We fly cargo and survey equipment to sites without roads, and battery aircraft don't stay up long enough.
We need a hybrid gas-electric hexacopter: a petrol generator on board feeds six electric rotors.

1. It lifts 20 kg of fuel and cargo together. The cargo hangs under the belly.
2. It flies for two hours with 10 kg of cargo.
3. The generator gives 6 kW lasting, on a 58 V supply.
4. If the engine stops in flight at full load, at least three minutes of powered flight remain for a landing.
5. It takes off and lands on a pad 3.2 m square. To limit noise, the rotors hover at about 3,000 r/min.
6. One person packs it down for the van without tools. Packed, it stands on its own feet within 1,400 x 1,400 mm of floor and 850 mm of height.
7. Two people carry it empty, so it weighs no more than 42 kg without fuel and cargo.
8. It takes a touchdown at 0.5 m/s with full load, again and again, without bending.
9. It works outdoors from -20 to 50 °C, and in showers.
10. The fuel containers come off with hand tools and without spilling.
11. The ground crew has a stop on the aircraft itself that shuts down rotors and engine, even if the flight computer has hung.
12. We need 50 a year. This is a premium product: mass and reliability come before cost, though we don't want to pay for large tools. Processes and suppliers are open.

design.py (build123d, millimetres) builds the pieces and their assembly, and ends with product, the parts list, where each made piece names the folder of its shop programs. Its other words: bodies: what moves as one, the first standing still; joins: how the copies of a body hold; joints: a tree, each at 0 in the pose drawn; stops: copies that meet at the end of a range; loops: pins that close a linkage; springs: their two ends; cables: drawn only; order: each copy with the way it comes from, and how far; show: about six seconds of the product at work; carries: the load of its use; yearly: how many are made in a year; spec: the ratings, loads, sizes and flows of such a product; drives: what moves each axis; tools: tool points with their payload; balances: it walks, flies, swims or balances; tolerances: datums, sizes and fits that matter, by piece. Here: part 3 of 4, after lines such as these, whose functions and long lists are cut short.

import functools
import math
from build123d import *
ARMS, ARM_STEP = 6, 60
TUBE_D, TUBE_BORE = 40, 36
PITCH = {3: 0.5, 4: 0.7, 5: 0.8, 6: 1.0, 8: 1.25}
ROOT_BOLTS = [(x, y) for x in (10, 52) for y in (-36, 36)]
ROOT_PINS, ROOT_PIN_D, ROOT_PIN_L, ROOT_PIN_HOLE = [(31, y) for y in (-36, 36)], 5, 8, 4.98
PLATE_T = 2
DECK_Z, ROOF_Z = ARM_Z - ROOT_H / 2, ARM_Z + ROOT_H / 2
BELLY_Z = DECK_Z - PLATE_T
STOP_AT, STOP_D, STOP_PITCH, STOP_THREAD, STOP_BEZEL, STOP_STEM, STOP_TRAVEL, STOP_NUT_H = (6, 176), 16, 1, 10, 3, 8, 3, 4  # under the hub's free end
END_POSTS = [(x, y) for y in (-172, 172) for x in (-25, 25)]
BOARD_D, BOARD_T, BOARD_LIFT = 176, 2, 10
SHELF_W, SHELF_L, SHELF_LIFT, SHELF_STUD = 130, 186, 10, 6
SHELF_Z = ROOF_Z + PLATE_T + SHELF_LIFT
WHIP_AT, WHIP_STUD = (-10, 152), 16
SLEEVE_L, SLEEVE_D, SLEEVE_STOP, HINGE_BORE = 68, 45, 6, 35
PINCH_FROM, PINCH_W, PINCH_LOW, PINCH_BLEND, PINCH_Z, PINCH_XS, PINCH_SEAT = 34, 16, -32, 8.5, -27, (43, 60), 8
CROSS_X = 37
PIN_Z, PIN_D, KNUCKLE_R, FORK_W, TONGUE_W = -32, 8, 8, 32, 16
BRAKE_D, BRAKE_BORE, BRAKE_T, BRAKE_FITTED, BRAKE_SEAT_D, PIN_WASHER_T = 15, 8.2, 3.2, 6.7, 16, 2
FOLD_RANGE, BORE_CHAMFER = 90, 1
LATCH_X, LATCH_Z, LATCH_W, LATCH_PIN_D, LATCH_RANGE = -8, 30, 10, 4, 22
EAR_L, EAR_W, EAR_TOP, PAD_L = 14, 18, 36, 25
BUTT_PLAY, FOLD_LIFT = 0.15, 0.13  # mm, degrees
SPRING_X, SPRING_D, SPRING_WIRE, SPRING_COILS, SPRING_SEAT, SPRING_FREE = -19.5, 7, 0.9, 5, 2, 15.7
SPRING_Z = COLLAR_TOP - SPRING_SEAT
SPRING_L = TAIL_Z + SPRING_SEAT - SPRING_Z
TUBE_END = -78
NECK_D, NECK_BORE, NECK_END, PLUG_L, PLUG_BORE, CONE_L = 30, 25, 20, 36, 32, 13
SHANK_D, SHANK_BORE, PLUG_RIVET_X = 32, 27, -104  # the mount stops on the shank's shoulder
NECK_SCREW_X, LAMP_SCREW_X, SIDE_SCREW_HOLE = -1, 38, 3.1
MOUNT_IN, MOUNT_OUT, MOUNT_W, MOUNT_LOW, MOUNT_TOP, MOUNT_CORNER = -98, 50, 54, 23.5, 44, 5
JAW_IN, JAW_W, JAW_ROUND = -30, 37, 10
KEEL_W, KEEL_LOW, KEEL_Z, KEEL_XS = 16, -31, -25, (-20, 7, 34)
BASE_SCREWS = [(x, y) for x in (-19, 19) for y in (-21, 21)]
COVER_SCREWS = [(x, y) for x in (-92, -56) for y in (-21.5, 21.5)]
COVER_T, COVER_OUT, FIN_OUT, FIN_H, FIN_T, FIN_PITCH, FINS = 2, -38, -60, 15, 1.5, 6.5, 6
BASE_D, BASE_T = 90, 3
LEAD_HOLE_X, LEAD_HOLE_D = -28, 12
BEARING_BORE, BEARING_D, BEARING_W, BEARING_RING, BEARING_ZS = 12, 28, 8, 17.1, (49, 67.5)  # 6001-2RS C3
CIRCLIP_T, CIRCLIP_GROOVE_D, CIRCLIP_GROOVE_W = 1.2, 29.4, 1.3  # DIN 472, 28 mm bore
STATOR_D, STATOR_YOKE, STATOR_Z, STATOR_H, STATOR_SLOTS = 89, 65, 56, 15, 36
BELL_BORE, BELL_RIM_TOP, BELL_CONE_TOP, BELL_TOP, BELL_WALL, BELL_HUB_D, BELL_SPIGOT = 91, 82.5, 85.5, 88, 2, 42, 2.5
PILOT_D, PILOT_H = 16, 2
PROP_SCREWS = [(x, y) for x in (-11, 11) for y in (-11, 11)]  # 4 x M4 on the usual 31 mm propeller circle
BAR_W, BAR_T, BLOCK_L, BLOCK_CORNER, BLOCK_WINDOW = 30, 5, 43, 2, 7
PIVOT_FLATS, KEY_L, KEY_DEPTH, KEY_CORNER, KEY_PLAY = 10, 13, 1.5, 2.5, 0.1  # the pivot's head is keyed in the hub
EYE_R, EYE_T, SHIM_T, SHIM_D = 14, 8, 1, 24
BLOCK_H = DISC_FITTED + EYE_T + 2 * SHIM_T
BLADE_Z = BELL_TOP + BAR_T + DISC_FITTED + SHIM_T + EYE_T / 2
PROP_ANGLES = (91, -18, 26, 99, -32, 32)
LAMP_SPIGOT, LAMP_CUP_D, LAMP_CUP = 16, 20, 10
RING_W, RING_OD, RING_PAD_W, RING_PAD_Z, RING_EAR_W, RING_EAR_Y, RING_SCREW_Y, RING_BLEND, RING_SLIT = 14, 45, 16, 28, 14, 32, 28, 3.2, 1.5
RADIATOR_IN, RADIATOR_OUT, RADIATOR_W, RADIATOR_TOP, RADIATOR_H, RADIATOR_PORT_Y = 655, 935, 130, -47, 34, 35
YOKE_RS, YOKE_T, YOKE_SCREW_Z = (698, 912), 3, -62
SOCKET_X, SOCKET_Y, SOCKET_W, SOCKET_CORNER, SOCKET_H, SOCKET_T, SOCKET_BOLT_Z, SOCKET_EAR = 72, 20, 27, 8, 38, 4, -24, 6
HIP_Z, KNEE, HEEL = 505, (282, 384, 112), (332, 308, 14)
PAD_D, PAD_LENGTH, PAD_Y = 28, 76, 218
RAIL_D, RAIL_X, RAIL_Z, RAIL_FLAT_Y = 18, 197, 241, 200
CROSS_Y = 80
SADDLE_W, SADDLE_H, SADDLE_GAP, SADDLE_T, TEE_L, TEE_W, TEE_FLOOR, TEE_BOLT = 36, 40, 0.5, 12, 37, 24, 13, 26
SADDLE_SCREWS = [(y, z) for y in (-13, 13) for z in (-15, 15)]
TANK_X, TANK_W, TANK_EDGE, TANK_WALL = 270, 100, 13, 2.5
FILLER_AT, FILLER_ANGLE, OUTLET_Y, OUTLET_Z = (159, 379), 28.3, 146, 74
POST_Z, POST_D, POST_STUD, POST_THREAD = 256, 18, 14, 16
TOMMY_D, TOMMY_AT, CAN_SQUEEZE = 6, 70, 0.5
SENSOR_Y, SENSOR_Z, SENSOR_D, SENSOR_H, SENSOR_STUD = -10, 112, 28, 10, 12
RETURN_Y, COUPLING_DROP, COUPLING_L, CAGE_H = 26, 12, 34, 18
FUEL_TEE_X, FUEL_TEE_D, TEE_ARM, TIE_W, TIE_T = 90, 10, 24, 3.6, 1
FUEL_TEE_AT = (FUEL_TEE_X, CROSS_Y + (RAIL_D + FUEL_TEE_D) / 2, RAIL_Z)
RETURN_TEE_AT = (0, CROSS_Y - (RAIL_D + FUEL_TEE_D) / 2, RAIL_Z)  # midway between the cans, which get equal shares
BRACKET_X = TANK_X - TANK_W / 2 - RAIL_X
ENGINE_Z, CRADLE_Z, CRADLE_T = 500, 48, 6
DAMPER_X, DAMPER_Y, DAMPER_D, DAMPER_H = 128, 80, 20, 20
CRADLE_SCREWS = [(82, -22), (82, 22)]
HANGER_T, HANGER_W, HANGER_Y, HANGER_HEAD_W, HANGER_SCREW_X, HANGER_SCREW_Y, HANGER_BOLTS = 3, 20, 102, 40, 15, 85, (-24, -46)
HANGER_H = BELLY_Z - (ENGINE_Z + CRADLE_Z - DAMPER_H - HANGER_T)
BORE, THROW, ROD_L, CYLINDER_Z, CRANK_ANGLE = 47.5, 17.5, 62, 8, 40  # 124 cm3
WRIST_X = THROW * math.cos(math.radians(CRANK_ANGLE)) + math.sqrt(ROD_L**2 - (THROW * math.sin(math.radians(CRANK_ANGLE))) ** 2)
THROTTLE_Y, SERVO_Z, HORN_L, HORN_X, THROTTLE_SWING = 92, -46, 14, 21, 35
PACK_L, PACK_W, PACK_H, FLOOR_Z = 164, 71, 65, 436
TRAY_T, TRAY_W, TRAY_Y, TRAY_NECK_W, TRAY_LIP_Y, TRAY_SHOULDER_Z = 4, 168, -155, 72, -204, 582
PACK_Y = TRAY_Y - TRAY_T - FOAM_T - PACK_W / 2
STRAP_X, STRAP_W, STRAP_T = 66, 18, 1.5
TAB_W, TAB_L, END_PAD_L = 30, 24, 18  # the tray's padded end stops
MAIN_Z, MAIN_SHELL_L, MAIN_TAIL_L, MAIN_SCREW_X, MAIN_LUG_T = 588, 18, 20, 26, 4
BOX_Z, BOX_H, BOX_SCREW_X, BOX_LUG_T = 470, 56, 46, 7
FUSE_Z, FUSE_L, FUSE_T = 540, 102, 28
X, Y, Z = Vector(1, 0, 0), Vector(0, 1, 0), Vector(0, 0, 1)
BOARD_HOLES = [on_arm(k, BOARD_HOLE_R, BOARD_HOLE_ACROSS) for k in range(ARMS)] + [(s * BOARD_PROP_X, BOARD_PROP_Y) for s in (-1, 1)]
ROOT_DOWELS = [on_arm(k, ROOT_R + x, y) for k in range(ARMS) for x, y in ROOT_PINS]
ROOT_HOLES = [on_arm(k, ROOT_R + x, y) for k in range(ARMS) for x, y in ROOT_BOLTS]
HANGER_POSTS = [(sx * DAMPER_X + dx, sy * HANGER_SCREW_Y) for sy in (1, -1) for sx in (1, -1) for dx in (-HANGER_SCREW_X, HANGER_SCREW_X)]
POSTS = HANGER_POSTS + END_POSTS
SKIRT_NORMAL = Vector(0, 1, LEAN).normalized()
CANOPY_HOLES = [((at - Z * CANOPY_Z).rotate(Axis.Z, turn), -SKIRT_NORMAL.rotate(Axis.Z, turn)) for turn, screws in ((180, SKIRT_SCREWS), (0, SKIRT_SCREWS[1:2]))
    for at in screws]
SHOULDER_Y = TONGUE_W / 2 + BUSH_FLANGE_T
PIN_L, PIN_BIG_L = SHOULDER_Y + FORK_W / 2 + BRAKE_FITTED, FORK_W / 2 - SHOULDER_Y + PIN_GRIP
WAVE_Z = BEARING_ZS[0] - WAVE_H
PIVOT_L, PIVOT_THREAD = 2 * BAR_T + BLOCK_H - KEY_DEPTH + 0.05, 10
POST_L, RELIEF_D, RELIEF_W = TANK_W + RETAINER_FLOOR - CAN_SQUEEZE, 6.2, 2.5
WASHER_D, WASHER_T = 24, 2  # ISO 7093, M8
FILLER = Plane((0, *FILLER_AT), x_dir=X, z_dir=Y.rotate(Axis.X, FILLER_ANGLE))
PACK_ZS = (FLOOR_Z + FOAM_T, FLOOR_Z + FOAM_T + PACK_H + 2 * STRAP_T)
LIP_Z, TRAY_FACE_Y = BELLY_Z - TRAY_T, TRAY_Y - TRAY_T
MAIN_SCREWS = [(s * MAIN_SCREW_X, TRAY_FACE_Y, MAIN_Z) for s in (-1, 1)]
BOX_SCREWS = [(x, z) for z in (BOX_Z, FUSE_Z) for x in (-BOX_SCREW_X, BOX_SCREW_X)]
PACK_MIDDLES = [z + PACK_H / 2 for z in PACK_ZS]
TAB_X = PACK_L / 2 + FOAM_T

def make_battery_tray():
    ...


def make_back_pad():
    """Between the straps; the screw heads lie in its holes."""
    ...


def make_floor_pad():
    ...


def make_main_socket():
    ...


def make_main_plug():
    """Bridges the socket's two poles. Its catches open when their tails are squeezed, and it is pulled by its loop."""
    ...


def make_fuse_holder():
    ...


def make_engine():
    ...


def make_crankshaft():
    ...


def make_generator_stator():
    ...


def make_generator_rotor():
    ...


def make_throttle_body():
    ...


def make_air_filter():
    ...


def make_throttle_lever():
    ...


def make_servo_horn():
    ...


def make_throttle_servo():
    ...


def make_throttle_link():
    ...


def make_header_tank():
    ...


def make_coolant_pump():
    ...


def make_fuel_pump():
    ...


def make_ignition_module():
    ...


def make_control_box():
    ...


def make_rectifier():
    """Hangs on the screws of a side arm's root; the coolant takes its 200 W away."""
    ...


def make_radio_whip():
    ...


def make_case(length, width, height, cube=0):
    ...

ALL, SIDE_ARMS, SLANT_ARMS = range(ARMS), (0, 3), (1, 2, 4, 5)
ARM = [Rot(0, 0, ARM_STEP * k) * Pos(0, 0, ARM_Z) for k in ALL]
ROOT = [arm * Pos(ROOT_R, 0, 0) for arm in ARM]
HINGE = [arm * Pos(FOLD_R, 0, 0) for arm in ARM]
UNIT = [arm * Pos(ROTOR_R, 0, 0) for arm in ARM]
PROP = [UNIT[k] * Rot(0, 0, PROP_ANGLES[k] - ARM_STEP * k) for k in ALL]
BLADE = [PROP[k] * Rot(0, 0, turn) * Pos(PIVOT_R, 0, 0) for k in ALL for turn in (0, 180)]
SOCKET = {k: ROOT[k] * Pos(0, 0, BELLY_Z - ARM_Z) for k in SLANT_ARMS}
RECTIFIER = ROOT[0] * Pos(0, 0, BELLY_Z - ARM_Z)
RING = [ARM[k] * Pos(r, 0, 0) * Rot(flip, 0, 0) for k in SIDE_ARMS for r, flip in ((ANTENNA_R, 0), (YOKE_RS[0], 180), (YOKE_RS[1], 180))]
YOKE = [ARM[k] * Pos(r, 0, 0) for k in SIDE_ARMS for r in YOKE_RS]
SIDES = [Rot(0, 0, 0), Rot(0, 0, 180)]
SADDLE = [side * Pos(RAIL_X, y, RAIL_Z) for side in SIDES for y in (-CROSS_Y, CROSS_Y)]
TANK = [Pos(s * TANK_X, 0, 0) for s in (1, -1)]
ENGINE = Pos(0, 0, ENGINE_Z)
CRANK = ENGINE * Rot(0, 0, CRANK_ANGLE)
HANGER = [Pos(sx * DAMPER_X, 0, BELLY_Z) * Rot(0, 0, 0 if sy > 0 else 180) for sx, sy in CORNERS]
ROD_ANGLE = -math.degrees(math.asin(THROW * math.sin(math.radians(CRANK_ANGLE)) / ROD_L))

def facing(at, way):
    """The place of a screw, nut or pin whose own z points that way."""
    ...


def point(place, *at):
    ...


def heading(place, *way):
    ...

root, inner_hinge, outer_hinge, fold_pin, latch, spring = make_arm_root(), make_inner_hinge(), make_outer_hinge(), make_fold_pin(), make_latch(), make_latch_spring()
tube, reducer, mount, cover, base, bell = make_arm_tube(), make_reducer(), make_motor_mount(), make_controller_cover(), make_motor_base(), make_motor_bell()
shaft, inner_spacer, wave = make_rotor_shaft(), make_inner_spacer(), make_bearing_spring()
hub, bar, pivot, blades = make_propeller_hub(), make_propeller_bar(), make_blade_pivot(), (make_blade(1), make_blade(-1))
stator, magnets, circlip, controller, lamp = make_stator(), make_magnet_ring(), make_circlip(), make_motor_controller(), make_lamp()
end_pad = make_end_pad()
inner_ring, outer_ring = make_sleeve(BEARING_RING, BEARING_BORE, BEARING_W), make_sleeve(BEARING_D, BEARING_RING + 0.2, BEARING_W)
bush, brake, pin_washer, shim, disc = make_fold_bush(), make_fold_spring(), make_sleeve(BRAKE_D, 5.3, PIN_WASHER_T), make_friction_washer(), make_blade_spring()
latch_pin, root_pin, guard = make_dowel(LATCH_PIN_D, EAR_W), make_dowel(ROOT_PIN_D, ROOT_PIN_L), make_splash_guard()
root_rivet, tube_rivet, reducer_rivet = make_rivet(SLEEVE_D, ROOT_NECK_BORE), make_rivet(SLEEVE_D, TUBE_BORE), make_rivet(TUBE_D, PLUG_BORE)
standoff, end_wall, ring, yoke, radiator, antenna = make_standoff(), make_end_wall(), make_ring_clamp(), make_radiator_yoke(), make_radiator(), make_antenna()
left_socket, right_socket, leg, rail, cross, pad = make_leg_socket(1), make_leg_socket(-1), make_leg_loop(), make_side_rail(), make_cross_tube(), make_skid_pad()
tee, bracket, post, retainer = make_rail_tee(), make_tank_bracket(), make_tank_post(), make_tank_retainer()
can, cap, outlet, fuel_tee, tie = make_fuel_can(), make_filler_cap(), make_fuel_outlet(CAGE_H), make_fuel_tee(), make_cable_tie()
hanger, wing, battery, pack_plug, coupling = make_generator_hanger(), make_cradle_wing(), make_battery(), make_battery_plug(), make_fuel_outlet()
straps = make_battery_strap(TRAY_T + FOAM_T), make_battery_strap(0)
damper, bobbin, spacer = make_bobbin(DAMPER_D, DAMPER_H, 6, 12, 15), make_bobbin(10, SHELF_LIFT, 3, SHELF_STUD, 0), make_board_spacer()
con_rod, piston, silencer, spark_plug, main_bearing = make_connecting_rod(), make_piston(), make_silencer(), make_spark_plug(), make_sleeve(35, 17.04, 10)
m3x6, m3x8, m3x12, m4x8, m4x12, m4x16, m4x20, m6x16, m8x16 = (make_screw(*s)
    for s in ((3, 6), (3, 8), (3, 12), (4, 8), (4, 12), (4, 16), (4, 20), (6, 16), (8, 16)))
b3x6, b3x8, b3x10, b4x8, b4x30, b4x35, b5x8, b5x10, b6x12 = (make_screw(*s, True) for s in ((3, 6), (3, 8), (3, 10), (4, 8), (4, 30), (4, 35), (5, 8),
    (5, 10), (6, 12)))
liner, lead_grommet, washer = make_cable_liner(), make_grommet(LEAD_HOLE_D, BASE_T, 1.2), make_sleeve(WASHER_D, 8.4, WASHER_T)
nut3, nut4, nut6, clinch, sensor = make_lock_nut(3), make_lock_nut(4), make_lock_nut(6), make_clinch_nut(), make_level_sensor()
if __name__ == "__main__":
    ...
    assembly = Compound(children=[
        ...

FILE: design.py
        Pos(0, 0, SHELF_Z + PLATE_T) * make_case(94, 44, 16, 38),  # Flight controller-1
        Pos(44, 0, SHELF_Z + PLATE_T) * make_case(60, 36, 14),  # Positioning receiver-1
        Pos(-44, 0, SHELF_Z + PLATE_T) * make_case(66, 36, 16),  # Radio-1
        Pos(*WHIP_AT, BELLY_Z) * make_radio_whip(),  # Radio whip-1
        Pos(*WHIP_AT, DECK_Z) * nut6,  # Whip nut-1
        *[at * root for at in ROOT],  # Arm root
        *[at * inner_hinge for at in HINGE],  # Inner hinge
        *[at * outer_hinge for at in HINGE],  # Outer hinge
        *[at * facing((0, s * SHOULDER_Y, PIN_Z), -Y * s) * bush for at in HINGE for s in (-1, 1)],  # Fold bush
        *[at * facing((0, SHOULDER_Y, PIN_Z), -Y) * fold_pin for at in HINGE],  # Fold pin
        *[at * facing((0, -FORK_W / 2, PIN_Z), -Y) * brake for at in HINGE],  # Fold disc spring
        *[at * facing((0, SHOULDER_Y - PIN_L, PIN_Z), -Y) * pin_washer for at in HINGE],  # Fold pin washer
        *[at * facing((0, SHOULDER_Y - PIN_L - PIN_WASHER_T, PIN_Z), -Y) * b5x8 for at in HINGE],  # Fold pin screw, thread lock
        *[at * latch for at in HINGE],  # Latch
        *[at * facing((LATCH_X, -EAR_W / 2, LATCH_Z), Y) * latch_pin for at in HINGE],  # Latch pin
        *[at * Pos(SPRING_X, 0, SPRING_Z) * spring for at in HINGE],  # Latch spring
        *[at * facing((s * x, PINCH_SEAT, PINCH_Z), Y) * m4x16 for at in HINGE for s in (-1, 1) for x in PINCH_XS],  # Pinch screw
        *[at * facing((-CROSS_X, s * SLEEVE_D / 2, 0), Y * s) * root_rivet for at in HINGE for s in (-1, 1)],  # Root rivet
        *[at * facing((CROSS_X, s * SLEEVE_D / 2, 0), Y * s) * tube_rivet for at in HINGE for s in (-1, 1)],  # Tube rivet
        *[at * Pos(SLEEVE_STOP, 0, 0) * tube for at in HINGE],  # Arm tube
        *[at * Plane((TUBE_END, 0, 0), x_dir=Y, z_dir=X).location * reducer for at in UNIT],  # Reducer
        *[at * facing((PLUG_RIVET_X, s * TUBE_D / 2, 0), Y * s) * reducer_rivet for at in UNIT for s in (-1, 1)],  # Reducer rivet
        *[at * mount for at in UNIT],  # Motor mount
        *[at * facing((x, KEEL_W / 2, KEEL_Z), Y) * m4x16 for at in UNIT for x in KEEL_XS],  # Mount screw
        *[at * facing((NECK_SCREW_X, s * JAW_W / 2, 0), Y * s) * b3x6 for at in UNIT for s in (-1, 1)],  # Side screw
        *[at * facing((LAMP_SCREW_X, s * JAW_W / 2, 0), Y * s) * b3x8 for at in UNIT for s in (-1, 1)],  # Lamp screw
        *[at * Plane((MOUNT_OUT, 0, 0), x_dir=-Z, z_dir=X).location * lamp for at in UNIT],  # Navigation lamp
        *[at * liner for at in UNIT],  # Cable liner
        *[at * controller for at in UNIT],  # Motor controller
        *[at * Pos(0, 0, MOUNT_TOP) * cover for at in UNIT],  # Controller cover
        *[at * Pos(x, y, MOUNT_TOP + COVER_T) * m3x8 for at in UNIT for x, y in COVER_SCREWS],  # Cover screw
        *[at * base for at in UNIT],  # Motor base
        *[at * Pos(LEAD_HOLE_X, 0, MOUNT_TOP) * lead_grommet for at in UNIT],  # Lead grommet
        *[at * Pos(x, y, MOUNT_TOP + BASE_T) * m4x12 for at in UNIT for x, y in BASE_SCREWS],  # Base screw, thread lock
        *[at * stator for at in UNIT],  # Motor stator
        *[at * Pos(0, 0, z) * outer_ring for at in UNIT for z in BEARING_ZS],  # Bearing outer ring
        *[at * Pos(0, 0, z) * inner_ring for at in UNIT for z in BEARING_ZS],  # Bearing inner ring
        *[at * Pos(0, 0, WAVE_Z) * wave for at in UNIT],  # Bearing wave spring
        *[at * Pos(0, 0, BEARING_ZS[0] + BEARING_W) * inner_spacer for at in UNIT],  # Inner spacer
        *[at * Pos(0, 0, WAVE_Z - CIRCLIP_T) * circlip for at in UNIT],  # Bearing circlip
        *[at * shaft for at in PROP],  # Rotor shaft
        *[at * bell for at in PROP],  # Motor bell
        *[at * magnets for at in PROP],  # Motor rotor
        *[at * Pos(0, 0, BELL_TOP + PILOT_H) * b6x12 for at in PROP],  # Shaft screw, thread lock
        *[at * Pos(0, 0, BELL_TOP) * hub for at in PROP],  # Propeller hub
        *[at * Pos(0, 0, BELL_TOP + BAR_T + BLOCK_H) * bar for at in PROP],  # Propeller bar
        *[at * Pos(x, y, BELL_TOP + 2 * BAR_T + BLOCK_H) * b4x30 for at in PROP for x, y in PROP_SCREWS],  # Propeller screw, thread lock
        *[at * Pos(0, 0, BELL_TOP + KEY_DEPTH) * pivot for at in BLADE],  # Blade pivot
        *[at * Pos(0, 0, BELL_TOP + KEY_DEPTH + PIVOT_L) * b5x8 for at in BLADE],  # Pivot screw, thread lock
        *[at * Pos(0, 0, BELL_TOP + BAR_T) * disc for at in BLADE],  # Blade disc spring
        *[at * Pos(0, 0, z) * shim for at in BLADE for z in (BLADE_Z - EYE_T / 2 - SHIM_T, BLADE_Z + EYE_T / 2)],  # Friction washer
        *[at * Pos(0, 0, BLADE_Z) * blades[0] for i, at in enumerate(BLADE) if i // 2 % 2 == 0],  # Blade CCW
        *[at * Pos(0, 0, BLADE_Z) * blades[1] for i, at in enumerate(BLADE) if i // 2 % 2 == 1],  # Blade CW
        *[at * ring for at in RING],  # Ring clamp
        *[at * facing((0, RING_SCREW_Y, RING_EAR_W / 2), Z) * m3x12 for at in RING],  # Ring screw
        *[at * facing((0, 0, -RING_PAD_Z - YOKE_T), -Z) * b5x10 for at in YOKE],  # Yoke screw
        *[at * Pos(0, 0, RING_PAD_Z) * antenna for at in RING[::3]],  # Positioning antenna
        *[at * yoke for at in YOKE],  # Radiator yoke
        *[ARM[k] * radiator for k in SIDE_ARMS],  # Radiator
        *[at * facing((0, s * (RADIATOR_W / 2 + YOKE_T), YOKE_SCREW_Z), Y * s) * b4x8 for at in YOKE for s in (-1, 1)],  # Radiator screw
        *[SOCKET[k] * right_socket for k in (1, 4)],  # Right leg socket
        *[SOCKET[k] * left_socket for k in (2, 5)],  # Left leg socket
        *[SOCKET[k] * facing((x, y, -SOCKET_T), -Z) * m4x12 for k in SLANT_ARMS for x, y in ROOT_BOLTS],  # Socket screw
        *[SOCKET[k] * facing((SOCKET_X + SOCKET_W / 2, SOCKET_Y * (1 if k % 3 == 2 else -1), SOCKET_BOLT_Z), X) * b4x35 for k in SLANT_ARMS],  # Leg bolt
        *[SOCKET[k] * facing((SOCKET_X - SOCKET_W / 2, SOCKET_Y * (1 if k % 3 == 2 else -1), SOCKET_BOLT_Z), -X) * nut4 for k in SLANT_ARMS],  # Leg nut
        *[side * leg for side in SIDES],  # Leg loop
        *[side * rail for side in SIDES],  # Side rail
        *[side * Pos(HEEL[0], y, HEEL[2]) * Rot(0, turn, 0) * pad for side in SIDES for y in (-PAD_Y, PAD_Y) for turn in (0, 180)],  # Skid pad
        *[Pos(0, y, RAIL_Z) * cross for y in (-CROSS_Y, CROSS_Y)],  # Cross tube
        *[at * tee for at in SADDLE],  # Rail tee
        *[at * Pos(-TEE_BOLT, 0, TEE_W / 2) * b4x30 for at in SADDLE],  # Tee bolt
        *[at * facing((-TEE_BOLT, 0, -TEE_W / 2), -Z) * nut4 for at in SADDLE],  # Tee nut
        *[at * bracket for at in SADDLE],  # Tank bracket
        *[at * facing((-SADDLE_T, y, z), -X) * m4x20 for at in SADDLE for y, z in SADDLE_SCREWS],  # Saddle screw
        *[at * facing((BRACKET_X, 0, POST_Z - RAIL_Z), X) * post for at in SADDLE],  # Tank post
        *[at * Pos(BRACKET_X + TANK_W, 0, POST_Z - RAIL_Z) * retainer for at in SADDLE],  # Tank retainer
        *[at * facing((BRACKET_X + POST_L + CAN_SQUEEZE, 0, POST_Z - RAIL_Z), X) * washer for at in SADDLE],  # Retainer washer
        *[at * facing((BRACKET_X + POST_L + CAN_SQUEEZE + WASHER_T, 0, POST_Z - RAIL_Z), X) * m8x16 for at in SADDLE],  # Retainer screw
        *[at * can for at in TANK],  # Fuel can
        *[at * FILLER.location * cap for at in TANK],  # Filler cap
        *[at * Pos(0, OUTLET_Y, OUTLET_Z) * Rot(0, 0, turn) * outlet for at, turn in zip(TANK, (-90, 90))],  # Fuel outlet
        *[at * Pos(0, RETURN_Y, SENSOR_Z) * Rot(0, 0, turn) * coupling for at, turn in zip(TANK, (-90, 90))],  # Return coupling
        *[Pos(at) * fuel_tee for at in (FUEL_TEE_AT, RETURN_TEE_AT)],  # Fuel tee
        *[Pos(at[0] + FUEL_TEE_D - TIE_W, CROSS_Y, RAIL_Z) * side * tie for at, side in zip((FUEL_TEE_AT, RETURN_TEE_AT), SIDES)],  # Cable tie
        *[at * Pos(0, SENSOR_Y, SENSOR_Z) * sensor for at in TANK],  # Fuel level sensor
        *[at * hanger for at in HANGER],  # Generator hanger
        *[facing((x, y, BELLY_Z - HANGER_T), -Z) * m4x12 for x, y in HANGER_POSTS],  # Hanger screw
        *[at * Pos(0, DAMPER_Y, HANGER_T - HANGER_H) * damper for at in HANGER],  # Generator damper
        *[at * facing((0, DAMPER_Y, z), Z * s) * nut6 for at in HANGER for z, s in ((-HANGER_H, -1), (ENGINE_Z + CRADLE_Z + CRADLE_T - BELLY_Z, 1))],  # Damper nut
        *[side * ENGINE * Pos(0, 0, CRADLE_Z) * wing for side in SIDES],  # Cradle wing
        *[side * ENGINE * Pos(x, y, CRADLE_Z + CRADLE_T) * m6x16 for side in SIDES for x, y in CRADLE_SCREWS],  # Cradle screw, thread lock
        ENGINE * make_engine(),  # Engine-1
        *[ENGINE * Pos(0, 0, z) * main_bearing for z in (-38, 28)],  # Main bearing
        CRANK * make_crankshaft(),  # Crankshaft-1
        *[side * CRANK * Pos(THROW, 0, z) * Rot(0, 0, ROD_ANGLE - CRANK_ANGLE) * con_rod for side, z in zip(SIDES, (CYLINDER_Z, -CYLINDER_Z))],  # Connecting rod
        *[side * ENGINE * Pos(WRIST_X, 0, z) * piston for side, z in zip(SIDES, (CYLINDER_Z, -CYLINDER_Z))],  # Piston
        ENGINE * make_generator_stator(),  # Generator stator-1
        CRANK * make_generator_rotor(),  # Generator rotor-1
        *[ENGINE * Pos(s * 80, 42, 0) * silencer for s in (1, -1)],  # Silencer
        *[ENGINE * Plane((s * 122, 0, s * CYLINDER_Z), x_dir=-Z * s, z_dir=X * s).location * spark_plug for s in (1, -1)],  # Spark plug
        ENGINE * make_throttle_body(),  # Throttle body-1
        ENGINE * facing((0, 126, 0), Y) * make_air_filter(),  # Air filter-1
        ENGINE * Pos(0, THROTTLE_Y, 0) * make_throttle_lever(),  # Throttle valve-1
        ENGINE * Pos(0, THROTTLE_Y, SERVO_Z) * make_throttle_servo(),  # Throttle servo-1
        ENGINE * Pos(0, THROTTLE_Y, SERVO_Z) * make_servo_horn(),  # Servo horn-1
        ENGINE * Pos(0, THROTTLE_Y + HORN_L, SERVO_Z) * make_throttle_link(),  # Throttle link-1
        HANGER[0] * Pos(0, HANGER_Y, 0) * make_fuel_pump(),  # Fuel pump-1
        HANGER[1] * Pos(0, HANGER_Y, 0) * make_ignition_module(),  # Ignition module-1
        HANGER[2] * Pos(0, HANGER_Y, 0) * make_header_tank(),  # Header tank-1

        HANGER[3] * Pos(0, HANGER_Y, 0) * make_coolant_pump(),  # Coolant pump-1
        *[at * facing((0, HANGER_Y + 3, z), Y) * m4x12 for at in HANGER for z in HANGER_BOLTS],  # Accessory screw
        *[at * facing((0, HANGER_Y - HANGER_T, z), -Y) * nut4 for at in HANGER for z in HANGER_BOLTS],  # Accessory nut
        Location() * make_battery_tray(),  # Battery tray-1
        *[facing((x, y, BELLY_Z - TRAY_T), -Z) * m4x12 for x, y in END_POSTS[:2]],  # Tray screw
        Pos(0, TRAY_Y - TRAY_T, PACK_ZS[0]) * Rot(90, 0, 0) * make_back_pad(),  # Back pad-1
        Pos(0, PACK_Y, FLOOR_Z) * make_floor_pad(),  # Floor pad-1
        *[Plane((s * TAB_X, TRAY_FACE_Y - TAB_L, z), x_dir=Y, z_dir=-X * s).location * end_pad for s in (-1, 1) for z in PACK_MIDDLES],  # End pad
        *[Pos(0, PACK_Y, z) * battery for z in PACK_ZS],  # Battery
        *[Pos(0, PACK_Y, z) * pack_plug for z in PACK_ZS],  # Battery plug
        *[Pos(x, 0, PACK_ZS[0]) * straps[0] for x in (-STRAP_X, STRAP_X)],  # Lower battery strap
        *[Pos(x, 0, PACK_ZS[1]) * straps[1] for x in (-STRAP_X, STRAP_X)],  # Upper battery strap
        Pos(0, TRAY_FACE_Y, MAIN_Z) * make_main_socket(),  # Main socket-1
        Pos(0, TRAY_FACE_Y, MAIN_Z) * make_main_plug(),  # Main plug-1
        *[facing(Vector(at) - Y * MAIN_LUG_T, -Y) * m3x8 for at in MAIN_SCREWS],  # Main socket screw
        Pos(0, TRAY_Y, FUSE_Z) * make_fuse_holder(),  # Main fuse-1
        Pos(0, TRAY_Y, BOX_Z) * make_control_box(),  # Engine controller-1
        RECTIFIER * make_rectifier(),  # Generator controller-1
        *[RECTIFIER * facing((x, y, -SOCKET_T), -Z) * m4x12 for x, y in ROOT_BOLTS],  # Rectifier screw
        *[facing((x, TRAY_Y - TRAY_T, z), -Y) * b3x10 for x, z in BOX_SCREWS],  # Controller screw
    ])


# The product

YEARLY = 50
BLACK, SILVER, RED, RUBBER = "black anodised", "aluminium", "#d0201c plastic", "black rubber"
ALLOY, HARD_ALLOY, SHEET = "aluminium 6061-T6", "aluminium 7075-T6", "aluminium 5052-H32"
STAINLESS, PIN_STEEL = "stainless steel 303", "stainless steel 420"
GENERATOR = "6 kW 58 V generator set: 124 cm3 water-cooled injected two-stroke twin with throttle servo, brushless starter motor-generator and crank position sensor"
MOTOR = "frameless brushless outrunner motor 8915, 110 rpm/V, 14S, 4.8 kW peak, sensorless"
MAIN_PLUG = "keyed, latching anti-spark loop plug and panel socket, two 12 mm contacts, 250 A, 500 A for 10 s"
PACK = ("lithium polymer battery 7S 25.9 V 12 Ah, 25 C, 50 C for 10 s, with balancer, protection, thermistor and current sensor on CAN, "
        "and a keyed 250 A plug with signal pins")
STOP_BUTTON = "latching 16 mm mushroom stop button with nut, IP65, two make contacts 24 V 1 A"
RIVET = "ISO 16585 closed-end stainless blind rivet 4 x 10"
STRAP = "hook-and-loop battery strap 18 x 350 with buckle"
CAN = "flat HDPE fuel can 10 L with vented cap, sensor port, and self-sealing outlet and return couplings, the outlet with a float valve"


def made(name, material, finish, threads=(), **more):
    return {name: {"folder": name.lower().replace(" ", "_"), "material": material, "finish": finish, **({"threads": list(threads)} if threads else {}), **more}}


def bought(name, what, finish, material, grams, threads=(), **more):
    return {name: {"bought": what, "finish": finish, "material": material, "grams": grams, **({"threads": list(threads)} if threads else {}), **more}}


def thread(size, at, way, length, male=False, pitch=None):
    return {"male": male, "d": size, "pitch": pitch or PITCH[size], "from": list(at), "to": list(Vector(at) + way * length)}


BOX_THREADS = [thread(3, (x, 0, 0), Y, BOX_LUG_T) for x in (-BOX_SCREW_X, BOX_SCREW_X)]
# Every screw without a lock nut is set with medium thread lock; those that turn with a rotor, or hold a motor or the engine, say so in their names.
STANDARD = {
    "ISO4762 M3x6": ["Board screw", "Spacer screw", "Avionics screw"], "ISO4762 M3x8": ["Cover screw", "Main socket screw"], "ISO4762 M3x12": ["Ring screw"],
    "ISO4762 M4x8": ["Top plate screw", "Lower plate screw"], "ISO4762 M4x16": ["Pinch screw", "Mount screw", "Tray bolt"], "ISO4762 M4x20": ["Saddle screw"],
    "ISO4762 M4x12": ["End wall screw", "Base screw, thread lock", "Socket screw", "Rectifier screw", "Hanger screw", "Tray screw", "Accessory screw"],
    "ISO4762 M6x16": ["Cradle screw, thread lock"], "ISO4762 M8x16": ["Retainer screw"],
    "ISO7380 M3x6": ["Canopy screw", "Side screw"], "ISO7380 M3x8": ["Lamp screw"], "ISO7380 M3x10": ["Controller screw"], "ISO7380 M4x8": ["Radiator screw"],
    "ISO7380 M4x30": ["Propeller screw, thread lock", "Tee bolt"], "ISO7380 M4x35": ["Leg bolt"],
    "ISO7380 M5x8": ["Pivot screw, thread lock", "Fold pin screw, thread lock"], "ISO7380 M5x10": ["Yoke screw"], "ISO7380 M6x12": ["Shaft screw, thread lock"],
    "ISO10511 M4": ["End wall nut", "Leg nut", "Tee nut", "Accessory nut"], "ISO7040 M6": ["Damper nut", "Whip nut"],
    "ISO10511 M3": ["Avionics nut"], "CLINCH M3": ["Canopy nut"], "ISO2338 4x18": ["Latch pin"], "ISO2338 5x8": ["Root dowel"],
    "BEARING 6001": ["Bearing outer ring", "Bearing inner ring"],
}
PIECES = {
    **made("Lower plate", HARD_ALLOY, BLACK), **made("Top plate", HARD_ALLOY, BLACK), **made("Avionics plate", HARD_ALLOY, BLACK),
    **made("End wall", SHEET, BLACK), **made("Splash guard", "PC V0", "black plastic"),
    **made("Standoff", ALLOY, BLACK), **made("Canopy", "ASA", RED), **made("Power board", "FR4", "green"), **made("Arm root", "aluminium A356", "black paint"),
    **made("Inner hinge", HARD_ALLOY, BLACK), **made("Outer hinge", HARD_ALLOY, BLACK), **made("Fold pin", PIN_STEEL, "stainless steel"),
    **made("Latch", HARD_ALLOY, BLACK),
    **made("Latch spring", "stainless steel 304", "stainless steel"), **made("Reducer", HARD_ALLOY, BLACK), **made("Motor mount", ALLOY, SILVER),
    **made("Controller cover", ALLOY, SILVER),
    **made("Motor base", ALLOY, SILVER), **made("Motor bell", ALLOY, SILVER), **made("Rotor shaft", STAINLESS, "stainless steel"),
    **made("Inner spacer", STAINLESS, "stainless steel"),
    **made("Propeller hub", HARD_ALLOY, SILVER), **made("Propeller bar", HARD_ALLOY, SILVER),
    **made("Blade pivot", PIN_STEEL, "stainless steel"),
    **made("Friction washer", "acetal (POM)", "black plastic"), **made("Ring clamp", ALLOY, BLACK), **made("Radiator yoke", SHEET, BLACK),
    **made("Left leg socket", ALLOY, BLACK), **made("Right leg socket", ALLOY, BLACK), **made("Leg loop", ALLOY, "black paint"),
    **made("Side rail", ALLOY, "black paint"),
    **made("Cross tube", ALLOY, BLACK), **made("Skid pad", "rubber EPDM", RUBBER), **made("Rail tee", ALLOY, BLACK), **made("Tank bracket", ALLOY, BLACK),
    **made("Tank post", HARD_ALLOY, BLACK, [thread(8, (0, 0, 0), -Z, POST_STUD, True)]), **made("Tank retainer", "PA12", "black plastic"),
    **made("Generator hanger", SHEET, BLACK), **made("Cradle wing", HARD_ALLOY, SILVER), **made("Battery tray", SHEET, BLACK),
    **made("Back pad", "foam", "black foam"), **made("Floor pad", "foam", "black foam"), **made("End pad", "foam", "black foam"),
    **made("Cable liner", "PA12", "black plastic"),
    **{name: {"bought": what} for what, names in STANDARD.items() for name in names},
    **bought("Arm tube", "carbon fibre tube 40 x 36, cut to length and cross-drilled", "black plastic", "carbon fibre", 158),
    **bought("Fold bush", "flanged bronze bush 8 x 10 x 7.5, flange 15 x 1", "bronze", "phosphor bronze", 2.7),
    **bought("Fold disc spring", "pack of eight stainless disc springs 15 x 8.2 x 0.8, in two nested sets of four, free length 7.2",
        "stainless steel", "stainless spring steel", 6.2),
    **bought("Fold pin washer", "DIN 7349 heavy washer M5, 5.3 x 15 x 2, 200 HV", "stainless steel", "stainless steel", 2.4),
    **bought("Blade disc spring", "stainless disc spring 20 x 8.2 x 0.6, free height 1.3", "stainless steel", "stainless spring steel", 1.2),
    **bought("Bearing wave spring", "bearing preload wave spring 27.6 x 23, free height 3, 67 N at 2", "stainless steel", "stainless spring steel", 0.6),
    **bought("Root rivet", RIVET, "stainless steel", "stainless steel", 1.3, set=True),
    **bought("Tube rivet", RIVET, "stainless steel", "stainless steel", 1.3, set=True),
    **bought("Reducer rivet", RIVET + ", black", "blackened steel", "stainless steel", 1.3, set=True),
    **bought("Stop button", STOP_BUTTON, "black plastic", "PA6", 9, [thread(STOP_D, (0, 0, 0), Z, STOP_THREAD, True, STOP_PITCH)]),
    **bought("Stop knob", STOP_BUTTON, RED, "PA6", 4),
    **bought("Stop button nut", "panel nut M16 x 1", "black plastic", "PA6", 1, [thread(STOP_D, (0, 0, 0), Z, STOP_NUT_H, pitch=STOP_PITCH)]),
    **bought("Bearing circlip", "DIN 472 circlip 28 x 1.2", "blackened steel", "spring steel", 1.8, flexible=True),
    **bought("Motor stator", MOTOR, "copper", "electrical steel", 400), **bought("Motor rotor", MOTOR, "blackened steel", "steel", 140),
    **bought("Motor controller", "potted field-oriented motor controller 14S 60 V, 120 A, 150 A peak, PWM and CAN inputs, a stop input that blocks its gate drivers, "
        "and a short-proof 12 V 0.5 A lamp outlet", "black plastic", "epoxy", 105),
    **bought("Navigation lamp", "LED navigation lamp 12 V 2 W, green, clear cap", "#d8efe6 plastic", "PC", 22,
        [thread(3, (0, s * NECK_D / 2, LAMP_SCREW_X - MOUNT_OUT), -Y * s, (NECK_D - LAMP_CUP_D) / 2) for s in (-1, 1)]),
    **bought("Blade CCW", "folding propeller blade 34 x 11 inch, anticlockwise", "#3c3c3e plastic", "carbon fibre", 92),
    **bought("Blade CW", "folding propeller blade 34 x 11 inch, clockwise", "#3c3c3e plastic", "carbon fibre", 92),
    **bought("Grommet", "cable grommet for a 26 mm hole", RUBBER, "rubber", 1.5),
    **bought("Lead grommet", "cable grommet for a 12 mm hole", RUBBER, "rubber", 0.4),
    **bought("Retainer washer", "ISO 7093 large washer M8, 8.4 x 24 x 2", "blackened steel", "steel", 6),
    **bought("Board spacer", "hexagon spacer M3 x 10, tapped through", SILVER, "aluminium", 0.5, [thread(3, (0, 0, 0), Z, BOARD_LIFT)]),
    **bought("Avionics damper", "rubber mount 10 x 10, M3 male-female", RUBBER, "rubber", 2,
        [thread(3, (0, 0, 0), -Z, SHELF_STUD, True), thread(3, (0, 0, SHELF_LIFT), -Z, 5)]),
    **bought("Flight controller", "flight controller with inertial unit and barometer, 5 W, two 12 V inputs, fused outlets, PWM and CAN", "#e06a14 plastic", "ABS", 75),
    **bought("Positioning receiver", "dual-antenna RTK positioning receiver 12 V 2 W", "black plastic", "ABS", 45),
    **bought("Radio", "control and telemetry radio 12 V 3 W, with a stop output that switches to ground", "dark grey plastic", "ABS", 50),
    **bought("Radio whip", "right-angle whip antenna with M6 bulkhead", "black plastic", "ABS", 18, [thread(6, (0, 0, 0), Z, WHIP_STUD, True)]),
    **bought("Positioning antenna", "helical GNSS antenna with M5 stud and SMA socket", "black plastic", "ABS", 22, [thread(5, (0, 0, 0), -Z, 6, True)]),
    **bought("Radiator", "aluminium coolant radiator 280 x 130 x 34", "black paint", "aluminium", 480,
        [thread(4, (x, s * RADIATOR_W / 2, YOKE_SCREW_Z), -Y * s, 8) for x in YOKE_RS for s in (-1, 1)]),
    **bought("Fuel can", CAN, "#c4161f plastic", "HDPE", 900, [thread(8, (0, SENSOR_Y, SENSOR_Z), Z, SENSOR_STUD)]),
    **bought("Filler cap", CAN, "black plastic", "HDPE", 30), **bought("Fuel outlet", CAN, "brass", "brass", 40),
    **bought("Return coupling", CAN, "black plastic", "POM", 12), **bought("Fuel tee", "barbed tee for 6 mm fuel hose", "black plastic", "POM", 3),
    **bought("Cable tie", "cable tie 3.6 x 140", "black plastic", "PA6", 0.6, flexible=True),
    **bought("Generator damper", "silicone rubber mount 20 x 20, M6 studs, to 200 C", RUBBER, "silicone", 22,
        [thread(6, (0, 0, 0), -Z, 12, True), thread(6, (0, 0, DAMPER_H), Z, 15, True)]),
    **bought("Engine", GENERATOR, "#77797b paint", "aluminium", 2150, [thread(6, (s * x, y, CRADLE_Z), -Z, 12) for s in (-1, 1) for x, y in CRADLE_SCREWS]),
    **bought("Main bearing", GENERATOR, "steel", "steel", 40), **bought("Crankshaft", GENERATOR, "steel", "steel", 690),
    **bought("Connecting rod", GENERATOR, "steel", "steel", 48),
    **bought("Piston", GENERATOR, SILVER, "aluminium", 85), **bought("Generator stator", GENERATOR, "copper", "electrical steel", 1500),
    **bought("Generator rotor", GENERATOR, "blackened steel", "steel", 620),
    **bought("Silencer", GENERATOR, "#9c8a68 paint", "stainless steel", 200), **bought("Spark plug", GENERATOR, RUBBER, "steel", 40),
    **bought("Throttle body", GENERATOR, "dark grey paint", "aluminium", 190),
    **bought("Air filter", GENERATOR, RED, "PP", 70), **bought("Throttle valve", GENERATOR, "brass", "brass", 14),
    **bought("Throttle link", GENERATOR, "black plastic", "PA6", 2),
    **bought("Throttle servo", GENERATOR, "black plastic", "ABS", 55), **bought("Servo horn", GENERATOR, SILVER, "aluminium", 3),
    **bought("Fuel pump", "self-priming fuel pump 12 V 20 W with inlet filter", "dark grey paint", "steel", 190),
    **bought("Fuel level sensor", "screw-in ultrasonic fuel level sensor M8 with face seal, 12 V 0.3 W", "black plastic", "PA6", 15,
        [thread(8, (0, 0, 0), Z, SENSOR_STUD, True)]),
    **bought("Main socket", MAIN_PLUG, "black plastic", "PA6", 45), **bought("Main plug", MAIN_PLUG, "black plastic", "PA6", 45),
    **bought("Main fuse", "covered fuse block 70 V with a 250 A and a 150 A bolt-down fuse on a common bar, and a minus bar", "black plastic", "PA6", 190, BOX_THREADS),
    **bought("Ignition module", "twin ignition coil 12 V 6 W", "black plastic", "PBT", 130),
    **bought("Header tank", "coolant header tank with cap and two-hole flange", SILVER, "aluminium", 110),
    **bought("Coolant pump", "coolant pump 12 V 25 W", "black plastic", "PPS", 260),
    **bought("Engine controller", "engine system controller 58 V with CAN, stop input, charge limit and 12 V 6 A pump supply",
        "dark grey paint", "aluminium", 250, BOX_THREADS),
    **bought("Generator controller", "water-cooled rectifier and starter controller 58 V 120 A, which shorts the phases above 59 V", "dark grey paint", "aluminium", 380),
    # Protection in the packs, beside the system controller's voltage guard
    **bought("Battery", PACK, "#3a4046 plastic", "lithium polymer", 1750), **bought("Battery plug", PACK, "black plastic", "PA6", 35),
    **bought("Lower battery strap", STRAP, "black fabric", "fabric", 9, flexible=True),
    **bought("Upper battery strap", STRAP, "black fabric", "fabric", 9, flexible=True),
}


def copies(name, k=0, each=1):
    """The copies of a piece in its k-th set."""
    return [f"{name}-{k * each + i + 1}" for i in range(each)]


def one(name, k=0):
    return f"{name}-{k + 1}"


def blade(i):
    return one("Blade CW" if i // 2 % 2 else "Blade CCW", i // 4 * 2 + i % 2)


BODIES, JOINS, JOINTS, STOPS, SPRINGS, DRIVES = {"frame": ["Lower plate-1"]}, [], [], [], [], []
BLADE_RANGE = 92.1
SPIN = [1 if k % 2 == 0 else -1 for k in ALL]


def rotor_to(k, angle):
    """The shortest turn of a rotor that lays its blades at that angle to the arm."""
    return SPIN[k] * ((angle - PROP_ANGLES[k] + ARM_STEP * k + 90) % 180 - 90)


for k in ALL:
    n = k + 1
    BODIES[f"arm {n}"] = [one(p, k) for p in ("Outer hinge", "Arm tube", "Reducer", "Motor mount", "Navigation lamp", "Motor controller",
        "Controller cover", "Motor base", "Motor stator", "Bearing wave spring", "Bearing circlip", "Cable liner", "Lead grommet")]
    BODIES[f"arm {n}"] += copies("Pinch screw", 2 * k + 1, 2) + [c for p, each in (("Fold bush", 2), ("Tube rivet", 2), ("Reducer rivet", 2), ("Mount screw", 3),
        ("Side screw", 2), ("Lamp screw", 2), ("Cover screw", 4), ("Base screw, thread lock", 4), ("Bearing outer ring", 2)) for c in copies(p, k, each)]
    BODIES[f"latch {n}"] = [one("Latch", k)]
    BODIES[f"rotor {n}"] = [one(p, k) for p in ("Motor bell", "Rotor shaft", "Motor rotor", "Inner spacer", "Shaft screw, thread lock", "Propeller hub",
        "Propeller bar")]
    BODIES[f"rotor {n}"] += [c for p, each in (("Bearing inner ring", 2), ("Propeller screw, thread lock", 4), ("Blade pivot", 2),
        ("Pivot screw, thread lock", 2), ("Blade disc spring", 2), ("Friction washer", 4)) for c in copies(p, k, each)]
    # Reducer, stator and magnet ring are bonded with epoxy; the controller lies in heat-conducting silicone, and can be prised out.
    JOINS += [[one(a, k), one(b, k), how] for a, b, how in (
        ("Inner hinge", "Arm root", "clamp"), ("Outer hinge", "Arm tube", "clamp"),
        ("Latch pin", "Inner hinge", "press"), ("Reducer", "Arm tube", "glue"), ("Motor mount", "Reducer", "clamp"),
        ("Motor mount", "Navigation lamp", "clamp"), ("Motor controller", "Motor mount", "glue"), ("Cable liner", "Motor mount", "glue"),
        ("Motor stator", "Motor base", "glue"), ("Motor rotor", "Motor bell", "glue"))]
    JOINS += [[c, one(host, k), how] for p, host, how in (("Bearing inner ring", "Rotor shaft", "press"), ("Fold bush", "Outer hinge", "press"),
        ("Root rivet", "Arm root", "stake"), ("Tube rivet", "Arm tube", "stake"), ("Reducer rivet", "Reducer", "stake")) for c in copies(p, k, 2)]
    JOINS += [[one("Bearing outer ring", 2 * k + 1), one("Motor base", k), "glue"]]
    JOINS += [[c, one("Arm root", k), "press"] for row in (k, ARMS + k) for c in copies("Root dowel", row, len(ROOT_PINS))]
    JOINTS += [
        {"name": f"latch {n}", "type": "hinge", "on": "frame", "moves": f"latch {n}", "at": point(HINGE[k], LATCH_X, 0, LATCH_Z),
            "axis": heading(ARM[k], 0, -1, 0), "range": [0, LATCH_RANGE]},
        {"name": f"fold {n}", "type": "hinge", "on": "frame", "moves": f"arm {n}", "at": point(HINGE[k], 0, 0, PIN_Z), "axis": heading(ARM[k], 0, 1, 0),
            "range": [-FOLD_LIFT, FOLD_RANGE],
         "after": {f"latch {n}": LATCH_RANGE, f"rotor {n}": rotor_to(k, 90)}, "holds_by": [one("Latch", k), one("Outer hinge", k)]},
        {"name": f"rotor {n}", "type": "hinge", "on": f"arm {n}", "moves": f"rotor {n}", "at": point(UNIT[k], 0, 0, STATOR_Z), "axis": [0, 0, SPIN[k]]},
    ]
    STOPS += [{"joint": f"fold {n}", "at": at, "between": [one("Outer hinge", k), one("Inner hinge", k)]} for at in (-FOLD_LIFT, FOLD_RANGE)]
    STOPS += [{"joint": f"latch {n}", "at": at, "between": [one("Latch", k), one("Inner hinge", k)]} for at in (0, LATCH_RANGE)]
    SPRINGS.append({"copy": one("Latch spring", k), "from": ["frame", point(HINGE[k], SPRING_X, 0, SPRING_Z)],
        "to": [f"latch {n}", point(HINGE[k], SPRING_X, 0, SPRING_Z + SPRING_L)]})
    DRIVES.append({"joint": f"rotor {n}", "by": [one("Motor stator", k), one("Motor rotor", k)], "rated": 4, "peak": 9, "speed": 4700 * 6})
    for i, letter in zip((2 * k, 2 * k + 1), "ab"):
        name = f"blade {n}{letter}"
        BODIES[name] = [blade(i)]
        JOINTS.append({"name": name, "type": "hinge", "on": f"rotor {n}", "moves": name, "at": point(BLADE[i], 0, 0, BLADE_Z), "axis": [0, 0, 1],
            "range": [-BLADE_RANGE, BLADE_RANGE], "holds_by": [one("Friction washer", 2 * i + 1), blade(i)]})
        STOPS += [{"joint": name, "at": s * BLADE_RANGE, "between": [blade(i), one("Propeller hub", k)]} for s in (-1, 1)]
for j, k in enumerate(SIDE_ARMS):
    BODIES[f"arm {k + 1}"] += copies("Ring clamp", j, 3)[1:] + copies("Ring screw", j, 3)[1:] + copies("Yoke screw", j, 2) + copies("Radiator yoke", j,
        2) + copies("Radiator screw", j, 4) + [one("Radiator", j)]
    JOINS += [[c, one(host, k), "clamp"] for c, host in zip(copies("Ring clamp", j, 3), ("Arm root", "Arm tube", "Arm tube"))]
    JOINS += [[one("Side rail", j), one("Leg loop", j), "weld"]] + [[c, one("Leg loop", j), "glue"] for c in copies("Skid pad", j, 4)]  # TIG fillets
    JOINS += [[c, one("Side rail", j), "clamp"] for c in copies("Rail tee", j, 2) + copies("Tank bracket", j, 2)]
    JOINS += [[one(strap, j), c, "tie"] for strap, pack in (("Lower battery strap", "Battery-1"), ("Upper battery strap", "Battery-2"))
        for c in (pack, "Battery tray-1")]  # buckled
JOINS += [[c, "Avionics plate-1", "glue"] for c in ("Flight controller-1", "Positioning receiver-1", "Radio-1")]  # foam tape
JOINS += [[one("Canopy nut", i), one("End wall", i // 3), "press"] for i in range(len(CANOPY_HOLES))]  # clinched: the sheet flows into the nut's undercut
JOINS += [[c, "Battery tray-1", "glue"] for c in ("Back pad-1", "Floor pad-1", *copies("End pad", 0, 4))]  # self-adhesive
JOINS += [[one("Cable tie", j), c, "tie"] for j in (0, 1) for c in (one("Fuel tee", j), "Cross tube-2")] + [["Main plug-1", "Main socket-1", "snap"]]

BODIES.update({"crank": ["Crankshaft-1", "Generator rotor-1"], "servo horn": ["Servo horn-1"], "throttle link": ["Throttle link-1"],
    "throttle valve": ["Throttle valve-1"], "stop knob": ["Stop knob-1"]})
JOINTS += [
    {"name": "stop", "type": "slide", "on": "frame", "moves": "stop knob", "at": [*STOP_AT, BELLY_Z], "axis": [0, 0, 1], "range": [0, STOP_TRAVEL],
        "holds_by": ["Stop button-1", "Stop knob-1"]},
    {"name": "crank", "type": "hinge", "on": "frame", "moves": "crank", "at": [0, 0, ENGINE_Z], "axis": [0, 0, 1]},
    {"name": "throttle", "type": "hinge", "on": "frame", "moves": "servo horn", "at": [HORN_X, THROTTLE_Y, ENGINE_Z + SERVO_Z], "axis": [1, 0, 0],
        "range": [-THROTTLE_SWING, THROTTLE_SWING]},
    {"name": "throttle link", "type": "hinge", "on": "servo horn", "moves": "throttle link", "at": [HORN_X + 4, THROTTLE_Y + HORN_L, ENGINE_Z + SERVO_Z],
        "axis": [1, 0, 0]},
    {"name": "throttle valve", "type": "hinge", "on": "frame", "moves": "throttle valve", "at": [0, THROTTLE_Y, ENGINE_Z], "axis": [1, 0, 0]},
]
LOOPS = [{"between": ["throttle link", "throttle valve"], "at": [HORN_X + 4, THROTTLE_Y + HORN_L, ENGINE_Z], "axis": [1, 0, 0]}]
for j, s in enumerate((1, -1)):
    BODIES.update({f"rod {j + 1}": [one("Connecting rod", j)], f"piston {j + 1}": [one("Piston", j)]})
    wrist = point(ENGINE, s * WRIST_X, 0, s * CYLINDER_Z)
    JOINTS += [{"name": f"big end {j + 1}", "type": "hinge", "on": "crank", "moves": f"rod {j + 1}", "at": point(CRANK, s * THROW, 0, s * CYLINDER_Z),
        "axis": [0, 0, 1]},
               {"name": f"piston {j + 1}", "type": "slide", "on": "frame", "moves": f"piston {j + 1}", "at": wrist, "axis": [s, 0, 0]}]
    LOOPS.append({"between": [f"rod {j + 1}", f"piston {j + 1}"], "at": wrist, "axis": [0, 0, 1]})
# The electric machine drives the crank only to start; in flight the pistons drive it, and it gives these torques as a brake
DRIVES += [{"joint": "crank", "by": ["Generator stator-1", "Generator rotor-1"], "rated": 10, "peak": 14, "speed": 7500 * 6},
           {"joint": "throttle", "by": ["Throttle servo-1", "Servo horn-1"], "rated": 0.4, "peak": 1, "speed": 400}]


# Order of assembly


def put(names, way=None, travel=40, place=Location()):
    names = [names] if isinstance(names, str) else names
    return {"put": names} if way is None else {"put": names, "from": heading(place, *way), "travel": travel}


def group(name, steps, way, travel, place=Location()):
    return [{"group": name, "steps": steps}, put("@" + name, way, travel, place)]


def every(name, count):
    return copies(name, 0, count)


DOWELS = every("Root dowel", 2 * len(ROOT_DOWELS))
ORDER = [put("Lower plate-1"), put("Grommet-1", Z), put(every("Splash guard", ARMS), Z), *[put(one("Arm root", k), X, 90, ARM[k]) for k in ALL],
    put(every("Standoff", len(POSTS)), Z, 70), put(every("Lower plate screw", 6), -Z), put(DOWELS[:len(ROOT_DOWELS)], -Z, 15)]
ORDER += [put(every("Left leg socket", 2) + every("Right leg socket", 2) + ["Generator controller-1"], -Z),
    put(every("Socket screw", 16) + every("Rectifier screw", 4), -Z, 50), put(every("Board spacer", len(BOARD_HOLES)), Z),
    put(every("Spacer screw", len(BOARD_HOLES)), -Z, 20), put(["Stop button-1", "Stop knob-1"], -Z), put("Stop button nut-1", Z, 70)]
for j, nuts in enumerate((every("Canopy nut", 3), ["Canopy nut-4"])):
    ORDER += group(f"end wall {j + 1}", [put(one("End wall", j)), put(nuts, CANOPY_HOLES[3 * j][1], 10)], Z, 70)
ORDER += [put("Battery tray-1", -Z), put(every("End wall screw", 2) + every("Tray bolt", 2) + every("Tray screw", 2), -Z, 20),
    put(every("End wall nut", 4), Z, 60), put("Radio whip-1", -Z), put("Whip nut-1", Z, 70)]
ORDER += group("top plate", [put("Top plate-1"), put(every("Avionics damper", 4), Z, 20), put(every("Avionics nut", 4), -Z, 15)], Z, 40)
ORDER += [put(every("Top plate screw", len(ROOT_HOLES + POSTS)), Z), put(DOWELS[len(ROOT_DOWELS):], Z, 15), put("Power board-1", Z, 80),
    put(every("Board screw", len(BOARD_HOLES)), Z, 60)]
ORDER += [put("Main socket-1", -Y, 60), put(every("Main socket screw", 2), -Y, 70)]
ORDER += [put(["Engine controller-1", "Main fuse-1"], Y), put(every("Controller screw", 4), -Y), put("Floor pad-1", -Y, 90), put("Back pad-1", -Y, 90),
    put(every("End pad", 4)[:2], X, 20), put(every("End pad", 4)[2:], -X, 20)]
for k in ALL:
    arm, side = ARM[k], SIDE_ARMS.index(k) if k in SIDE_ARMS else None
    if side is not None:
        ORDER += [put(one("Ring clamp", 3 * side), X, 110, arm), put(one("Ring screw", 3 * side), Z), put(one("Positioning antenna", side), Z)]
    bushes = copies("Fold bush", k, 2)
    ORDER += [put(one("Inner hinge", k), X, 70, arm)] + group(f"outer hinge {k + 1}",
        [put(one("Outer hinge", k)), put(bushes[0], -Y, 25, arm), put(bushes[1], Y, 25, arm)], X, 30, arm)
    ORDER += [put(one("Fold pin", k), Y, 50, arm), *[put(one(p, k), -Y, 15, arm) for p in ("Fold disc spring", "Fold pin washer", "Fold pin screw, thread lock")],
        put(one("Latch spring", k), Z, 20), put(one("Latch", k), Z, 20), put(one("Latch pin", k), Y, 35, arm), put(one("Arm tube", k), X, 70, arm)]
    ORDER += [put(copies("Pinch screw", k, 4), Y, 40, arm)]
    ORDER += [put([one(p, 2 * k + i) for p in ("Root rivet", "Tube rivet")], way, 15, arm) for i, way in enumerate((-Y, Y))]
    if side is not None:
        ORDER += [put(one("Ring clamp", 3 * side + 1), X, 250, arm), put(one("Ring clamp", 3 * side + 2), X, 30, arm),
            put(copies("Ring screw", side, 3)[1:], -Z), put(copies("Radiator yoke", side, 2), -Z)]
        ORDER += [put(copies("Yoke screw", side, 2), -Z, 20), put(one("Radiator", side), -Z), put(copies("Radiator screw", side, 4)[::2], -Y, 20, arm),
            put(copies("Radiator screw", side, 4)[1::2], Y, 20, arm)]
    ORDER += [put(one("Reducer", k), X, 45, arm), *[put(one("Reducer rivet", 2 * k + i), way, 15, arm) for i, way in enumerate((-Y, Y))],
        put(one("Motor mount", k), X, 130, arm), put(one("Navigation lamp", k), X, 20, arm),
        *[put([one(p, 2 * k + i) for p in ("Side screw", "Lamp screw")], way, 20, arm) for i, way in enumerate((-Y, Y))],
        put(copies("Mount screw", k, 3), Y, 35, arm), put(one("Cable liner", k), Z), put(one("Motor controller", k), Z)]
    bearings = [[one("Bearing outer ring", 2 * k + i), one("Bearing inner ring", 2 * k + i)] for i in (0, 1)]
    ORDER += [{"group": f"spindle {k + 1}", "steps": [put(one("Rotor shaft", k)), put(bearings[0], Z), put(one("Inner spacer", k), Z), put(bearings[1], Z)]}]
    ORDER += group(f"motor {k + 1}", [put(one("Motor base", k)), put(one("Lead grommet", k), -Z, 10), put(f"@spindle {k + 1}", -Z, 50),
        put(one("Bearing wave spring", k), -Z, 10), put(one("Bearing circlip", k), -Z, 10), put(one("Motor stator", k), Z)], Z, 30)
ORDER += [put(every("Base screw, thread lock", 4 * ARMS), Z, 50), put(every("Controller cover", ARMS), Z, 50), put(every("Cover screw", 4 * ARMS), Z)]
for k in ALL:
    ORDER += group(f"bell {k + 1}", [put(one("Motor bell", k)), put(one("Motor rotor", k), -Z, 10)], Z, 40)
ORDER += [put(every("Shaft screw, thread lock", ARMS), Z, 20)]
ENGINE_PARTS = [f"{p}-1" for p in ("Engine", "Crankshaft", "Generator stator", "Generator rotor", "Throttle body", "Air filter", "Throttle valve",
    "Throttle link", "Throttle servo", "Servo horn")] + [c for p in ("Main bearing", "Connecting rod", "Piston", "Silencer", "Spark plug") for c in every(p, 2)]
ORDER += group("generator", [
    put(ENGINE_PARTS), put("Cradle wing-1", X, 70), put("Cradle wing-2", -X, 70), put(every("Cradle screw, thread lock", 4), Z, 60),
    put(every("Generator damper", 4), -Z, 25),
    put(every("Damper nut", 8)[1::2], Z, 20), *[{"put": copies("Generator hanger", j, 2), "path": [[0, 0, -15], [0, s * 120, 0]]} for j,
        s in enumerate((1, -1))], put(every("Damper nut", 8)[::2], -Z, 15), put(["Fuel pump-1", "Ignition module-1"], Y, 60),
        put(["Header tank-1", "Coolant pump-1"], (0, -1, 0), 60),
    put(every("Accessory screw", 8)[:4], Y, 20), put(every("Accessory screw", 8)[4:], -Y, 20), put(every("Accessory nut", 8)[:4], -Y, 60),
    put(every("Accessory nut", 8)[4:], Y, 60)], -Z, 250)
ORDER += [put(every("Hanger screw", 8), -Z, 230)]
GEAR = [step for j in (0, 1) for step in [{"group": f"leg {j + 1}", "steps": [put(one("Leg loop", j)), put(one("Side rail", j), -Z, 80),
    put(copies("Skid pad", j, 4)[::2], -Z, 20), put(copies("Skid pad", j, 4)[1::2], Z, 20)]}]]
GEAR += [put("@leg 1"), put(copies("Rail tee", 0, 2), -X), put(copies("Tank bracket", 0, 2), X), put(copies("Saddle screw", 0, 8), -X),
    put(every("Cross tube", 2), -X), put(copies("Rail tee", 1, 2), -X), put("@leg 2", -X)]
GEAR += [put(copies("Tank bracket", 1, 2), -X), put(copies("Saddle screw", 1, 8), X), put(every("Tee bolt", 4), Z), put(every("Tee nut", 4), -Z, 15)]
ORDER += GEAR[:2] + group("landing gear", GEAR[2:], -Z, 60)
for j, k in enumerate(SLANT_ARMS):
    ORDER += [put(one("Leg bolt", j), X, 40, ARM[k]), put(one("Leg nut", j), -X, 10, ARM[k])]
for j, way in enumerate((X, -X)):
    ORDER += [put(copies("Tank post", j, 2), way, 20), put([one(p, j) for p in ("Fuel can", "Filler cap", "Fuel outlet", "Return coupling")], way, 110),
        put(copies("Tank retainer", j, 2), way, 20), put(copies("Retainer washer", j, 2), way, 30), put(copies("Retainer screw", j, 2), way, 50)]
for j, strap in enumerate(("Lower battery strap", "Upper battery strap")):
    ORDER += [put([one("Battery", j), one("Battery plug", j)], -Y, 90), {"put": every(strap, 2), "in_place": "wound"}]
ORDER += [put(every("Fuel level sensor", 2), -Z, 40), put("Fuel tee-1", Y), put("Fuel tee-2", -Y), {"put": every("Cable tie", 2), "in_place": "tied"}]
ORDER += [put("Avionics plate-1", Z), put(every("Avionics screw", 4), Z),
    put(["Flight controller-1", "Positioning receiver-1", "Radio-1"], Z)]
ORDER += [put("Canopy-1", Z, 110), put(every("Canopy screw", 3), SKIRT_NORMAL.rotate(Axis.Z, 180), 15), put("Canopy screw-4", SKIRT_NORMAL, 15)]
for k in ALL:
    washers = copies("Friction washer", k, 4)
    ORDER += group(f"propeller {k + 1}", [put(one("Propeller hub", k)), put(copies("Blade pivot", k, 2), -Z, 25), put(copies("Blade disc spring", k, 2), Z, 20),
        put(washers[::2], Z, 20), put([blade(2 * k), blade(2 * k + 1)], Z, 20), put(washers[1::2], Z, 15), put(one("Propeller bar", k), Z, 15),
        put(copies("Pivot screw, thread lock", k, 2), Z, 15)], Z, 30)
ORDER += [put(every("Propeller screw, thread lock", 4 * ARMS), Z), put("Main plug-1", -Y, 30)]


# Supply rails
#   58 V bus, 103 A lasting: generator stator -> three phase leads -> generator controller (rectifier and starter) -> 6 AWG -> 150 A fuse -> common bar.
#       Buffer: two 7S 12 Ah packs in series -> 4 AWG -> 250 A fuse -> common bar. The packs stay on the generator, and hold its voltage down.
#       Common bar -> main socket with its anti-spark loop plug, which cuts both sources off -> 4 AWG -> M10 terminals of the power board.
#       Each rotor, 20 A in hover and 83 A for seconds: 60 A slow fuse and XT90 on the board -> 10 AWG pair through root, hinge and tube -> motor controller
#       -> three 12 AWG leads -> stator.
#       The packs' monitors report each cell and its temperature to the engine controller, which limits the charge and stops the engine on a fault.
#   12 V avionics, 1 A: two fused converters on the power board, each with its own lead -> flight controller -> positioning receiver and radio.
#   12 V engine, 6 A: engine controller -> coolant pump, fuel pump, level sensors, ignition module, injector, throttle servo, crank and temperature sensors.
#   12 V lamps, 0.17 A each: the lamp outlet of each motor controller -> a two-core lead down the mount's riser -> navigation lamp.
#   Signals: flight controller -> power board -> a PWM line to each motor controller; CAN at 500 kbit/s, ended with 120 ohm, to all six and the engine controller.
#   Stop: the button under the hub grounds the stop inputs of all six motor controllers and of the engine controller, past the flight controller.
#       The transmitter's stop switch reaches the flight controller by radio, and grounds the same stop inputs by a lead from the radio to the power board.
# Coolant, in series: pump -> left radiator -> left cylinder -> right cylinder -> right radiator -> rectifier -> header tank -> pump.
# Fuel: the float valves of both cans -> tee -> pump -> injector. The surplus, and any air with it, goes back through a second tee into both cans.
# A thin lead is one sheath round all its cores.
# Hose clips, most cable ties, lugs, the braided sleeve over each hinge's leads and the small plugs are left to the harness and not drawn


def cable(d, finish, *points):
    """points: (body, place, position, direction). A turn of more than 45 degrees gets a point midway, which keeps it circular."""
    stations = [(body, Vector(point(place, *at)), Vector(heading(place, *way)).normalized()) for body, place, at, way in points]
    through = stations[:1]
    for (body, p, u), (next_body, q, w) in zip(stations, stations[1:]):
        if body == next_body and u.dot(w) < math.cos(math.radians(45)):
            reach = (q - p).length / 3 / math.cos(math.radians(u.get_angle(w)) / 4) ** 2
            through.append((body, (p + q) / 2 + (u - w) * reach * 3 / 8, ((q - p) * 2 - (u + w) * reach).normalized()))
        through.append((next_body, q, w))
    return {"d": d, "finish": finish, "through": [[body, point(Location(), *at), heading(Location(), *way)] for body, at, way in through]}


def lead(d, finish, *points, body="frame", place=Location()):
    return cable(d, finish, *[(body, place, at, way) for at, way in points])
